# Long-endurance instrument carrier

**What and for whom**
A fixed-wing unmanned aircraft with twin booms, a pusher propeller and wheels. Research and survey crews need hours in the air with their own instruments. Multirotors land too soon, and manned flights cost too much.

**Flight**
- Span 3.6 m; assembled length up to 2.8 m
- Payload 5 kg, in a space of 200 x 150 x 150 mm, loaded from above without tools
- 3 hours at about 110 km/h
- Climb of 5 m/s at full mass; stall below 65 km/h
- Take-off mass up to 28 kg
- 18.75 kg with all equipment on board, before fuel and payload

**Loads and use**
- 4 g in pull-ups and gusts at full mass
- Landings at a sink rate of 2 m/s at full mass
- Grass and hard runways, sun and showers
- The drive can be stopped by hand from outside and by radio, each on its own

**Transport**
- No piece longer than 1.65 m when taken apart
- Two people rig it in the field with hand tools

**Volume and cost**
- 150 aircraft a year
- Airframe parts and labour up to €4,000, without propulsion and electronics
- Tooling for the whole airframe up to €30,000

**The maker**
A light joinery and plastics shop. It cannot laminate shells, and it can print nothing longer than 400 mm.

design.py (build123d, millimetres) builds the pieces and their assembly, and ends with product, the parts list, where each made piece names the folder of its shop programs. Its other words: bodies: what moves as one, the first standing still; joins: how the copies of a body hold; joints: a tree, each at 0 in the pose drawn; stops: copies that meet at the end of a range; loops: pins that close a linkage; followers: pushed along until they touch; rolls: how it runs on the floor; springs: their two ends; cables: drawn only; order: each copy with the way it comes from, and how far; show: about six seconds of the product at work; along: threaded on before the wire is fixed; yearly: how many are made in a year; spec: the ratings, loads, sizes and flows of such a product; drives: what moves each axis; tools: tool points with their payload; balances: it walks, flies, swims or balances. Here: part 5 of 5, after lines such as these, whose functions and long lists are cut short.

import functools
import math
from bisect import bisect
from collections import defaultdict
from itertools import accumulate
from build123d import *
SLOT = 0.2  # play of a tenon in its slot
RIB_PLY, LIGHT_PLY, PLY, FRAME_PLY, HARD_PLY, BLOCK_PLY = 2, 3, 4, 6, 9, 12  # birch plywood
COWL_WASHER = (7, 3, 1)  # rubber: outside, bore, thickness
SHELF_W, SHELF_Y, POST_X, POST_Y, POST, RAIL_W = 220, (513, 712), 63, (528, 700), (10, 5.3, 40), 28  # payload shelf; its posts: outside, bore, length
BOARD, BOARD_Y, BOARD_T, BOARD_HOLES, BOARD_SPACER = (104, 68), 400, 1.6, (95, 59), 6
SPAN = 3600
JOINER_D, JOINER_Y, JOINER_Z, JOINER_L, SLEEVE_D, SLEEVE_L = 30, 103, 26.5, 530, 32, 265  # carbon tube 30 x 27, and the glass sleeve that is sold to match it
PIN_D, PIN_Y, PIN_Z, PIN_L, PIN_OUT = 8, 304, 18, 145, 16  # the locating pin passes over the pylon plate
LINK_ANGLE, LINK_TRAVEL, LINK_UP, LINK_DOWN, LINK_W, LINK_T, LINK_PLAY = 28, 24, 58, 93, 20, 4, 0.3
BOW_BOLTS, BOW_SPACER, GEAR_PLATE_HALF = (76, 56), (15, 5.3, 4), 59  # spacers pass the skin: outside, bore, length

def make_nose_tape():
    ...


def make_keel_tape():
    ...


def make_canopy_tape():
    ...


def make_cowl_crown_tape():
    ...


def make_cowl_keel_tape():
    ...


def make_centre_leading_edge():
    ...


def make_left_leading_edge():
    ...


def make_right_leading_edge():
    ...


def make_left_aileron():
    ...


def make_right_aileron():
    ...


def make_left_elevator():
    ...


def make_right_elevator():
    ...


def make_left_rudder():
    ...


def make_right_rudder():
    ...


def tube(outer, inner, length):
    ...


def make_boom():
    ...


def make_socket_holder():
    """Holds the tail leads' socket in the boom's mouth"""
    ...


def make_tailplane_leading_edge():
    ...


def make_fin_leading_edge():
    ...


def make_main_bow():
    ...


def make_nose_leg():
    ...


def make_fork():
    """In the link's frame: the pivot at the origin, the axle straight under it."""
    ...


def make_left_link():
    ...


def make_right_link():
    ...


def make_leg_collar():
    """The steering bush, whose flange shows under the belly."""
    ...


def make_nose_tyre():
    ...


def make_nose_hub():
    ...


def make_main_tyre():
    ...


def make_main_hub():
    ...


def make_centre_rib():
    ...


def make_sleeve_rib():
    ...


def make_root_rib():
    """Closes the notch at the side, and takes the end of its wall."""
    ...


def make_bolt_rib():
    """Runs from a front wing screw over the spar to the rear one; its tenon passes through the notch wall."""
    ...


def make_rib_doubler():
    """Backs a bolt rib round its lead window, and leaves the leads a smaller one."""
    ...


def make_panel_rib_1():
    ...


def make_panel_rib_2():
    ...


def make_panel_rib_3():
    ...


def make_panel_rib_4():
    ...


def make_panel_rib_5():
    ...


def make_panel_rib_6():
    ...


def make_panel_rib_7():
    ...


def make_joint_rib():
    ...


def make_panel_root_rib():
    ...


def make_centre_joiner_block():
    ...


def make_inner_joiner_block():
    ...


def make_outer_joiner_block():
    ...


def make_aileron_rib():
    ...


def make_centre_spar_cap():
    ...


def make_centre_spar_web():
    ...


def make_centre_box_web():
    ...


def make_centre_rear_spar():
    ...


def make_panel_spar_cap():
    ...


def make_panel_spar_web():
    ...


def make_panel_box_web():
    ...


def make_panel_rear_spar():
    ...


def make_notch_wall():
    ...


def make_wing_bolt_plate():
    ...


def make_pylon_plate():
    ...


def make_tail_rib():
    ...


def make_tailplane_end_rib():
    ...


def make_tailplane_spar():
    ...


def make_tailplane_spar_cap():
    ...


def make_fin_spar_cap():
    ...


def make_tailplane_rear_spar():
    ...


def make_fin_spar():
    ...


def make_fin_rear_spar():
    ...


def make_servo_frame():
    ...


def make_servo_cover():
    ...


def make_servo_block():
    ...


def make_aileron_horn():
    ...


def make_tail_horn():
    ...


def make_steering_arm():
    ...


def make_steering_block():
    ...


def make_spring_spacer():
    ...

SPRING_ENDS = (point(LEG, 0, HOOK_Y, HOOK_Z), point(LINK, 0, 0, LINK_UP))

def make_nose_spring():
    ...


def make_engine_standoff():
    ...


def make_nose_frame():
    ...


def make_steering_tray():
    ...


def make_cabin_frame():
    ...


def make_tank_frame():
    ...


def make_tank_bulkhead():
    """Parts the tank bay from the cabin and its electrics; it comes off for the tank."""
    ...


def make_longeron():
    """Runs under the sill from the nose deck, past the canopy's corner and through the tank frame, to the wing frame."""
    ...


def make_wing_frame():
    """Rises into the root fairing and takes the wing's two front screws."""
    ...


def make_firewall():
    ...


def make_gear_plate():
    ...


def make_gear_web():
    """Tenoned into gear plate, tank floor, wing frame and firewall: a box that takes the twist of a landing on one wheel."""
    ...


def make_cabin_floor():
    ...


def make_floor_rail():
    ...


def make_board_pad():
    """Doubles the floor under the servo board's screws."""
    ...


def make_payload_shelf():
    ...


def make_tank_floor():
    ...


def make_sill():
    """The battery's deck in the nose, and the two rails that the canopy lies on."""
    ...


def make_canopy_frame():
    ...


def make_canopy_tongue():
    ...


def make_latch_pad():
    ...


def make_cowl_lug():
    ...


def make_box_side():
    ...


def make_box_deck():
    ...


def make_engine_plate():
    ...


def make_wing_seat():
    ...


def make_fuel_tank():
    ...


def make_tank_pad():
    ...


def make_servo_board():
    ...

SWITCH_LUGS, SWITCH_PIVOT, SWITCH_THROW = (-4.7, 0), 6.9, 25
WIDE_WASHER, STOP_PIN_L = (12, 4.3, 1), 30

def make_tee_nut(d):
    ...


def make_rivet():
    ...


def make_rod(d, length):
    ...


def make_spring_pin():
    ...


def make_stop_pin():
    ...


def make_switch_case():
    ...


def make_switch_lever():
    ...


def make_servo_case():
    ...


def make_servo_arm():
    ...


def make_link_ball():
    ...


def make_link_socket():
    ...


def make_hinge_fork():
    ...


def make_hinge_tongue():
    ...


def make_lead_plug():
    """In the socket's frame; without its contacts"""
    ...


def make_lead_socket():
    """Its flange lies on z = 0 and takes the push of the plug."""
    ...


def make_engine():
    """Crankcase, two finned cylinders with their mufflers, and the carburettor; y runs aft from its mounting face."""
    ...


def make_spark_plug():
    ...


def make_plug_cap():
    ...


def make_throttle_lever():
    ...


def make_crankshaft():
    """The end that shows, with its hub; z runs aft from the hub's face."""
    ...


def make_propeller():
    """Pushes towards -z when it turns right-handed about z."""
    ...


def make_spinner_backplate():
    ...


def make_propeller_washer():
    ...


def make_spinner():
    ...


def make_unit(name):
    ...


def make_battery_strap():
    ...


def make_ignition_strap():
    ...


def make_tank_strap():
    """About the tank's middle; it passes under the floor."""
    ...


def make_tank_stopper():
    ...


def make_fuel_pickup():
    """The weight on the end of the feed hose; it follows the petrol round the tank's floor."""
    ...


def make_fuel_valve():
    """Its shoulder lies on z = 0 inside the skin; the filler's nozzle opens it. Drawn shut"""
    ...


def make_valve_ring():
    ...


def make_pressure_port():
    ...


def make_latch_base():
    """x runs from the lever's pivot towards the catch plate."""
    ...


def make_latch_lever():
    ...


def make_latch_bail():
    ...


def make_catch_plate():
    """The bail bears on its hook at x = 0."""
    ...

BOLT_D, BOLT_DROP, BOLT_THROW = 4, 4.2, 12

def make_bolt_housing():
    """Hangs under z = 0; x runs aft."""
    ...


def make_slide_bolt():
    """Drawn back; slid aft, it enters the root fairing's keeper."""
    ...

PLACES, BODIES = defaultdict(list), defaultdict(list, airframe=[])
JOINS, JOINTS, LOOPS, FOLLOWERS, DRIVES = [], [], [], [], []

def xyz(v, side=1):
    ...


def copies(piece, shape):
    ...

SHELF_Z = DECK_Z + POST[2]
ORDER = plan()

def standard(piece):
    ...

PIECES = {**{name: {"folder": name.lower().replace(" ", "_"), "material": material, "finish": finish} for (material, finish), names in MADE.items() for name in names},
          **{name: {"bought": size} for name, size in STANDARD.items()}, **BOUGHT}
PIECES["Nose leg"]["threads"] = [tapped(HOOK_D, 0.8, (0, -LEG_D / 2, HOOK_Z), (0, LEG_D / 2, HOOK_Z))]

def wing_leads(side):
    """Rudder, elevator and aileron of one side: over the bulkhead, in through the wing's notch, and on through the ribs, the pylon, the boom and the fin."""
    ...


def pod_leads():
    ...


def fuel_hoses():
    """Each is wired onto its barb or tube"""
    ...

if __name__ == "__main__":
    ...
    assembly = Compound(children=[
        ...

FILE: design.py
        *copies("Socket holder", make_socket_holder()),  # Socket holder
        *copies("Left aileron", make_left_aileron()),  # Left aileron
        *copies("Right aileron", make_right_aileron()),  # Right aileron
        *copies("Left elevator", make_left_elevator()),  # Left elevator
        *copies("Right elevator", make_right_elevator()),  # Right elevator
        *copies("Left rudder", make_left_rudder()),  # Left rudder
        *copies("Right rudder", make_right_rudder()),  # Right rudder
        *copies("Centre leading edge", make_centre_leading_edge()),  # Centre leading edge
        *copies("Left leading edge", make_left_leading_edge()),  # Left leading edge
        *copies("Right leading edge", make_right_leading_edge()),  # Right leading edge
        *copies("Tailplane leading edge", make_tailplane_leading_edge()),  # Tailplane leading edge
        *copies("Fin leading edge", make_fin_leading_edge()),  # Fin leading edge
        *copies("Centre rib", make_centre_rib()),  # Centre rib
        *copies("Panel rib 1", make_panel_rib_1()),  # Panel rib 1
        *copies("Panel rib 2", make_panel_rib_2()),  # Panel rib 2
        *copies("Panel rib 3", make_panel_rib_3()),  # Panel rib 3
        *copies("Panel rib 4", make_panel_rib_4()),  # Panel rib 4
        *copies("Panel rib 5", make_panel_rib_5()),  # Panel rib 5
        *copies("Panel rib 6", make_panel_rib_6()),  # Panel rib 6
        *copies("Panel rib 7", make_panel_rib_7()),  # Panel rib 7
        *copies("Joint rib", make_joint_rib()),  # Joint rib
        *copies("Aileron rib", make_aileron_rib()),  # Aileron rib
        *copies("Centre spar web", make_centre_spar_web()),  # Centre spar web
        *copies("Panel spar web", make_panel_spar_web()),  # Panel spar web
        *copies("Sleeve rib", make_sleeve_rib()),  # Sleeve rib
        *copies("Root rib", make_root_rib()),  # Root rib
        *copies("Bolt rib", make_bolt_rib()),  # Bolt rib
        *copies("Rib doubler", make_rib_doubler()),  # Rib doubler
        *copies("Panel root rib", make_panel_root_rib()),  # Panel root rib
        *copies("Centre box web", make_centre_box_web()),  # Centre box web
        *copies("Panel box web", make_panel_box_web()),  # Panel box web
        *copies("Centre joiner block", make_centre_joiner_block()),  # Centre joiner block
        *copies("Inner joiner block", make_inner_joiner_block()),  # Inner joiner block
        *copies("Outer joiner block", make_outer_joiner_block()),  # Outer joiner block
        *copies("Notch wall", make_notch_wall()),  # Notch wall
        *copies("Wing bolt plate", make_wing_bolt_plate()),  # Wing bolt plate
        *copies("Pylon plate", make_pylon_plate()),  # Pylon plate
        *copies("Tail rib", make_tail_rib()),  # Tail rib
        *copies("Tailplane end rib", make_tailplane_end_rib()),  # Tailplane end rib
        *copies("Tailplane spar", make_tailplane_spar()),  # Tailplane spar
        *copies("Fin spar", make_fin_spar()),  # Fin spar
        *copies("Servo frame", make_servo_frame()),  # Servo frame
        *copies("Nose frame", make_nose_frame()),  # Nose frame
        *copies("Steering tray", make_steering_tray()),  # Steering tray
        *copies("Cabin frame", make_cabin_frame()),  # Cabin frame
        *copies("Tank frame", make_tank_frame()),  # Tank frame
        *copies("Wing frame", make_wing_frame()),  # Wing frame
        *copies("Firewall", make_firewall()),  # Firewall
        *copies("Gear plate", make_gear_plate()),  # Gear plate
        *copies("Cabin floor", make_cabin_floor()),  # Cabin floor
        *copies("Tank floor", make_tank_floor()),  # Tank floor
        *copies("Sill", make_sill()),  # Sill
        *copies("Canopy frame", make_canopy_frame()),  # Canopy frame
        *copies("Canopy tongue", make_canopy_tongue()),  # Canopy tongue
        *copies("Latch pad", make_latch_pad()),  # Latch pad
        *copies("Cowl lug", make_cowl_lug()),  # Cowl lug
        *copies("Box side", make_box_side()),  # Box side
        *copies("Box deck", make_box_deck()),  # Box deck
        *copies("Engine plate", make_engine_plate()),  # Engine plate
        *copies("Wing seat", make_wing_seat()),  # Wing seat
        *copies("Gear web", make_gear_web()),  # Gear web
        *copies("Floor rail", make_floor_rail()),  # Floor rail
        *copies("Board pad", make_board_pad()),  # Board pad
        *copies("Payload shelf", make_payload_shelf()),  # Payload shelf
        *copies("Longeron", make_longeron()),  # Longeron
        *copies("Tank bulkhead", make_tank_bulkhead()),  # Tank bulkhead
        *copies("Servo cover", make_servo_cover()),  # Servo cover
        *copies("Centre rear spar", make_centre_rear_spar()),  # Centre rear spar
        *copies("Panel rear spar", make_panel_rear_spar()),  # Panel rear spar
        *copies("Tailplane rear spar", make_tailplane_rear_spar()),  # Tailplane rear spar
        *copies("Fin rear spar", make_fin_rear_spar()),  # Fin rear spar
        *copies("Servo block", make_servo_block()),  # Servo block
        *copies("Main bow", make_main_bow()),  # Main bow
        *copies("Nose leg", make_nose_leg()),  # Nose leg
        *copies("Fork", make_fork()),  # Fork
        *copies("Left link", make_left_link()),  # Left link
        *copies("Right link", make_right_link()),  # Right link
        *copies("Steering block", make_steering_block()),  # Steering block
        *copies("Steering arm", make_steering_arm()),  # Steering arm
        *copies("Spring spacer", make_spring_spacer()),  # Spring spacer
        *copies("Engine standoff", make_engine_standoff()),  # Engine standoff
        *copies("Aileron horn", make_aileron_horn()),  # Aileron horn
        *copies("Tail horn", make_tail_horn()),  # Tail horn
        *copies("Leg collar", make_leg_collar()),  # Leg collar
        *copies("Nose spring", make_nose_spring()),  # Nose spring
        *copies("Fuel tank", make_fuel_tank()),  # Fuel tank
        *copies("Tank pad", make_tank_pad()),  # Tank pad
        *copies("Servo board", make_servo_board()),  # Servo board
        *copies("Servo screw", standard("Servo screw")),  # Servo screw
        *copies("Cover screw", standard("Cover screw")),  # Cover screw
        *copies("Latch screw", standard("Latch screw")),  # Latch screw
        *copies("Bulkhead screw", standard("Bulkhead screw")),  # Bulkhead screw
        *copies("Leg screw, thread lock", standard("Leg screw, thread lock")),  # Leg screw, thread lock
        *copies("Cowl screw", standard("Cowl screw")),  # Cowl screw
        *copies("Board screw", standard("Board screw")),  # Board screw
        *copies("Link screw", standard("Link screw")),  # Link screw
        *copies("Steering link screw, thread lock", standard("Steering link screw, thread lock")),  # Steering link screw, thread lock
        *copies("Tail screw, nylon patch", standard("Tail screw, nylon patch")),  # Tail screw, nylon patch
        *copies("Lug screw", standard("Lug screw")),  # Lug screw
        *copies("Block screw, thread lock", standard("Block screw, thread lock")),  # Block screw, thread lock
        *copies("Pylon screw, nylon patch", standard("Pylon screw, nylon patch")),  # Pylon screw, nylon patch
        *copies("Boom screw", standard("Boom screw")),  # Boom screw
        *copies("Pivot screw", standard("Pivot screw")),  # Pivot screw
        *copies("Hook screw", standard("Hook screw")),  # Hook screw
        *copies("Bow screw, thread lock", standard("Bow screw, thread lock")),  # Bow screw, thread lock
        *copies("Nose axle", standard("Nose axle")),  # Nose axle
        *copies("Main axle", standard("Main axle")),  # Main axle
        *copies("Wing screw, nylon patch", standard("Wing screw, nylon patch")),  # Wing screw, nylon patch
        *copies("Engine screw, thread lock", standard("Engine screw, thread lock")),  # Engine screw, thread lock
        *copies("Propeller screw, thread lock", standard("Propeller screw, thread lock")),  # Propeller screw, thread lock
        *copies("Spinner screw, thread lock", standard("Spinner screw, thread lock")),  # Spinner screw, thread lock
        *copies("Pushrod nut", standard("Pushrod nut")),  # Pushrod nut
        *copies("Hook nut", standard("Hook nut")),  # Hook nut
        *copies("Axle nut", standard("Axle nut")),  # Axle nut
        *copies("Rivet", make_rivet()),  # Rivet
        *copies("Shelf screw, thread lock", standard("Shelf screw, thread lock")),  # Shelf screw, thread lock
        *copies("Switch nut", standard("Switch nut")),  # Switch nut
        *copies("Lock nut M3", standard("Lock nut M3")),  # Lock nut M3
        *copies("Lock nut M4", standard("Lock nut M4")),  # Lock nut M4
        *copies("Lock nut M5", standard("Lock nut M5")),  # Lock nut M5
        *copies("Lock nut M8", standard("Lock nut M8")),  # Lock nut M8
        *copies("Washer M5", standard("Washer M5")),  # Washer M5
        *copies("Washer M6", standard("Washer M6")),  # Washer M6
        *copies("Pushrod 50", standard("Pushrod 50")),  # Pushrod 50
        *copies("Pushrod 60", standard("Pushrod 60")),  # Pushrod 60
        *copies("Pushrod 80", standard("Pushrod 80")),  # Pushrod 80
        *copies("Pushrod 140", standard("Pushrod 140")),  # Pushrod 140
        *copies("Boom", make_boom()),  # Boom
        *copies("Wing joiner", tube(JOINER_D, JOINER_D - 3, JOINER_L)),  # Wing joiner
        *copies("Centre spar cap", make_centre_spar_cap()),  # Centre spar cap
        *copies("Panel spar cap", make_panel_spar_cap()),  # Panel spar cap
        *copies("Tailplane spar cap", make_tailplane_spar_cap()),  # Tailplane spar cap
        *copies("Fin spar cap", make_fin_spar_cap()),  # Fin spar cap
        *copies("Joiner sleeve", tube(SLEEVE_D, JOINER_D + SLOT, SLEEVE_L)),  # Joiner sleeve
        *copies("Locating pin", make_rod(PIN_D, PIN_L)),  # Locating pin
        *copies("Nose tyre", make_nose_tyre()),  # Nose tyre
        *copies("Nose hub", make_nose_hub()),  # Nose hub
        *copies("Main tyre", make_main_tyre()),  # Main tyre
        *copies("Main hub", make_main_hub()),  # Main hub
        *copies("Servo case", make_servo_case()),  # Servo case
        *copies("Servo arm", make_servo_arm()),  # Servo arm
        *copies("Link socket", make_link_socket()),  # Link socket
        *copies("Link ball", make_link_ball()),  # Link ball
        *copies("Hinge fork", make_hinge_fork()),  # Hinge fork
        *copies("Hinge tongue", make_hinge_tongue()),  # Hinge tongue
        *copies("Lead plug", make_lead_plug()),  # Lead plug
        *copies("Lead socket", make_lead_socket()),  # Lead socket
        *copies("Engine", make_engine()),  # Engine
        *copies("Throttle lever", make_throttle_lever()),  # Throttle lever
        *copies("Spark plug", make_spark_plug()),  # Spark plug
        *copies("Plug cap", make_plug_cap()),  # Plug cap
        *copies("Crankshaft", make_crankshaft()),  # Crankshaft
        *copies("Propeller", make_propeller()),  # Propeller
        *copies("Propeller washer", make_propeller_washer()),  # Propeller washer
        *copies("Spinner", make_spinner()),  # Spinner
        *copies("Spinner backplate", make_spinner_backplate()),  # Spinner backplate
        *copies("Flight battery", make_unit("Flight battery")),  # Flight battery
        *copies("Regulator", make_unit("Regulator")),  # Regulator
        *copies("Autopilot", make_unit("Autopilot")),  # Autopilot
        *copies("Telemetry radio", make_unit("Telemetry radio")),  # Telemetry radio
        *copies("Telemetry antenna", make_unit("Telemetry antenna")),  # Telemetry antenna
        *copies("Airspeed sensor", make_unit("Airspeed sensor")),  # Airspeed sensor
        *copies("Pressure port", make_pressure_port()),  # Pressure port
        *copies("Receiver", make_unit("Receiver")),  # Receiver
        *copies("Satellite receiver", make_unit("Satellite receiver")),  # Satellite receiver
        *copies("Ignition module", make_unit("Ignition module")),  # Ignition module
        *copies("Ignition battery", make_unit("Ignition battery")),  # Ignition battery
        *copies("Ignition cut-off", make_unit("Ignition cut-off")),  # Ignition cut-off
        *copies("Ignition switch", make_switch_case()),  # Ignition switch
        *copies("Switch lever", make_switch_lever()),  # Switch lever
        *copies("Battery strap", make_battery_strap()),  # Battery strap
        *copies("Ignition strap", make_ignition_strap()),  # Ignition strap
        *copies("Tank strap", make_tank_strap()),  # Tank strap
        *copies("Tank stopper", make_tank_stopper()),  # Tank stopper
        *copies("Fuel pickup", make_fuel_pickup()),  # Fuel pickup
        *copies("Fuel valve", make_fuel_valve()),  # Fuel valve
        *copies("Valve ring", make_valve_ring()),  # Valve ring
        *copies("Nose tape", make_nose_tape()),  # Nose tape
        *copies("Keel tape", make_keel_tape()),  # Keel tape
        *copies("Canopy tape", make_canopy_tape()),  # Canopy tape
        *copies("Cowl crown tape", make_cowl_crown_tape()),  # Cowl crown tape
        *copies("Cowl keel tape", make_cowl_keel_tape()),  # Cowl keel tape
        *copies("Latch base", make_latch_base()),  # Latch base
        *copies("Latch lever", make_latch_lever()),  # Latch lever
        *copies("Latch bail", make_latch_bail()),  # Latch bail
        *copies("Catch plate", make_catch_plate()),  # Catch plate
        *copies("Bolt housing", make_bolt_housing()),  # Bolt housing
        *copies("Slide bolt", make_slide_bolt()),  # Slide bolt
        *copies("Spring pin", make_spring_pin()),  # Spring pin
        *copies("Stop pin", make_stop_pin()),  # Stop pin
        *copies("Wide washer", tube(*WIDE_WASHER)),  # Wide washer
        *copies("Shelf post", tube(*POST)),  # Shelf post
        *copies("Bow spacer", tube(*BOW_SPACER)),  # Bow spacer
        *copies("Cowl washer", tube(*COWL_WASHER)),  # Cowl washer
        *copies("Board spacer", tube(6, 3.2, BOARD_SPACER)),  # Board spacer
        *copies("Tee nut M4", make_tee_nut(4)),  # Tee nut M4
        *copies("Tee nut M5", make_tee_nut(5)),  # Tee nut M5
        *copies("Tee nut M6", make_tee_nut(6)),  # Tee nut M6
    ])

product = {
    "name": "Fixed-wing twin-boom pusher UAV aircraft, 3.6 m span",
    "yearly": 150,
    "pieces": PIECES,
    "bodies": dict(BODIES),
    "joins": JOINS,
    "joints": JOINTS,
    "loops": LOOPS,
    "followers": FOLLOWERS,
    "stops": [{"joint": "suspension", "at": at, "between": ["Left link-1", "Stop pin-1"]} for at in (0, LINK_TRAVEL)],
    "springs": [{"copy": "Nose spring-1", "from": ["steering", xyz(SPRING_ENDS[0])], "to": ["suspension", xyz(SPRING_ENDS[1])]}],
    "drives": DRIVES,
    "tools": [{"on": "Payload shelf-1", "at": [0, sum(SHELF_Y) / 2, SHELF_Z + PLY], "payload_kg": 5}],
    # With the 22 Ah flight battery it balances between 23 and 33 % of the mean chord, tank full or empty, from an empty cabin to 1.5 kg on the shelf; it needs no ballast.
    # A heavier payload takes a lighter battery in the same straps: 6 Ah and 0.8 kg with the full 5 kg
    "balances": True,
    "rolls": {"along": [0, -1, 0], "wheels": [["nose wheel", "Nose tyre-1"], ["left wheel", "Main tyre-1"], ["right wheel", "Main tyre-2"]]},
    # 22.2 V, 30 A fuse: flight battery to the regulator, 12 AWG.
    # 6 V, 25 A: regulator to the servo board, 12 AWG. Its nine latching outlets, each behind a 3 A resettable fuse, feed the eight servos (2.6 A each at stall; driver and
    #   potentiometer in the case) and the cut-off's input by 20 AWG leads: ailerons through the wing and a plug at each joint; rudders and elevators through the pylons,
    #   a plug in each boom's mouth and the fins, the elevators by another at each corner; steering under the nose deck; throttle over the bulkhead and through the firewall.
    # 5 V, 3 A: regulator to the autopilot, which feeds and reads the receiver, satellite receiver, airspeed sensor and telemetry radio, and sends nine pulses to the servo board.
    # 6.6 V, 1 A, five hours: ignition battery with its 5 A fuse, outside switch, cut-off (the ninth pulse holds it shut), ignition module, and a return lead;
    #   from there the Hall sensor and the two spark plugs. Either switch stops the engine.
    # Air: the port in the nose and the one in the side to the airspeed sensor.
    # Petrol: from the valve outside to the tank; from the pickup on its floor to the carburettor; vent from its roof out through the belly. The bay drains through the belly.
    "cables": wing_leads(1) + wing_leads(-1) + pod_leads() + fuel_hoses(),
    "order": ORDER,
    "show": [{"move": {"canopy bolt": BOLT_THROW, "ignition switch": SWITCH_THROW}, "seconds": 0.3},
             {"move": {"left aileron": 20, "right aileron": -20, "propeller": 360}, "seconds": 1, "steady": True},
             {"move": {"left aileron": -20, "right aileron": 20, "left rudder": 25, "right rudder": -25, "steering": 30, "propeller": 900}, "seconds": 1, "steady": True},
             {"move": {"left aileron": 0, "right aileron": 0, "left rudder": -25, "right rudder": 25, "steering": -30, "left elevator": 20, "right elevator": 20, "propeller": 1440},
              "seconds": 1, "steady": True},
             {"move": {"left rudder": 0, "right rudder": 0, "steering": 0, "left elevator": 0, "right elevator": 0, "throttle": 37.5, "suspension": 12, "propeller": 2340, "roll": 300},
              "seconds": 1, "steady": True},
             {"move": {"left elevator": -20, "right elevator": -20, "suspension": 0, "propeller": 5040, "roll": 1500}, "seconds": 2, "steady": True}],
    "spec": {"size": [SPAN, 2488, None], "grams": 18750, "use": "aircraft, outdoor"}}
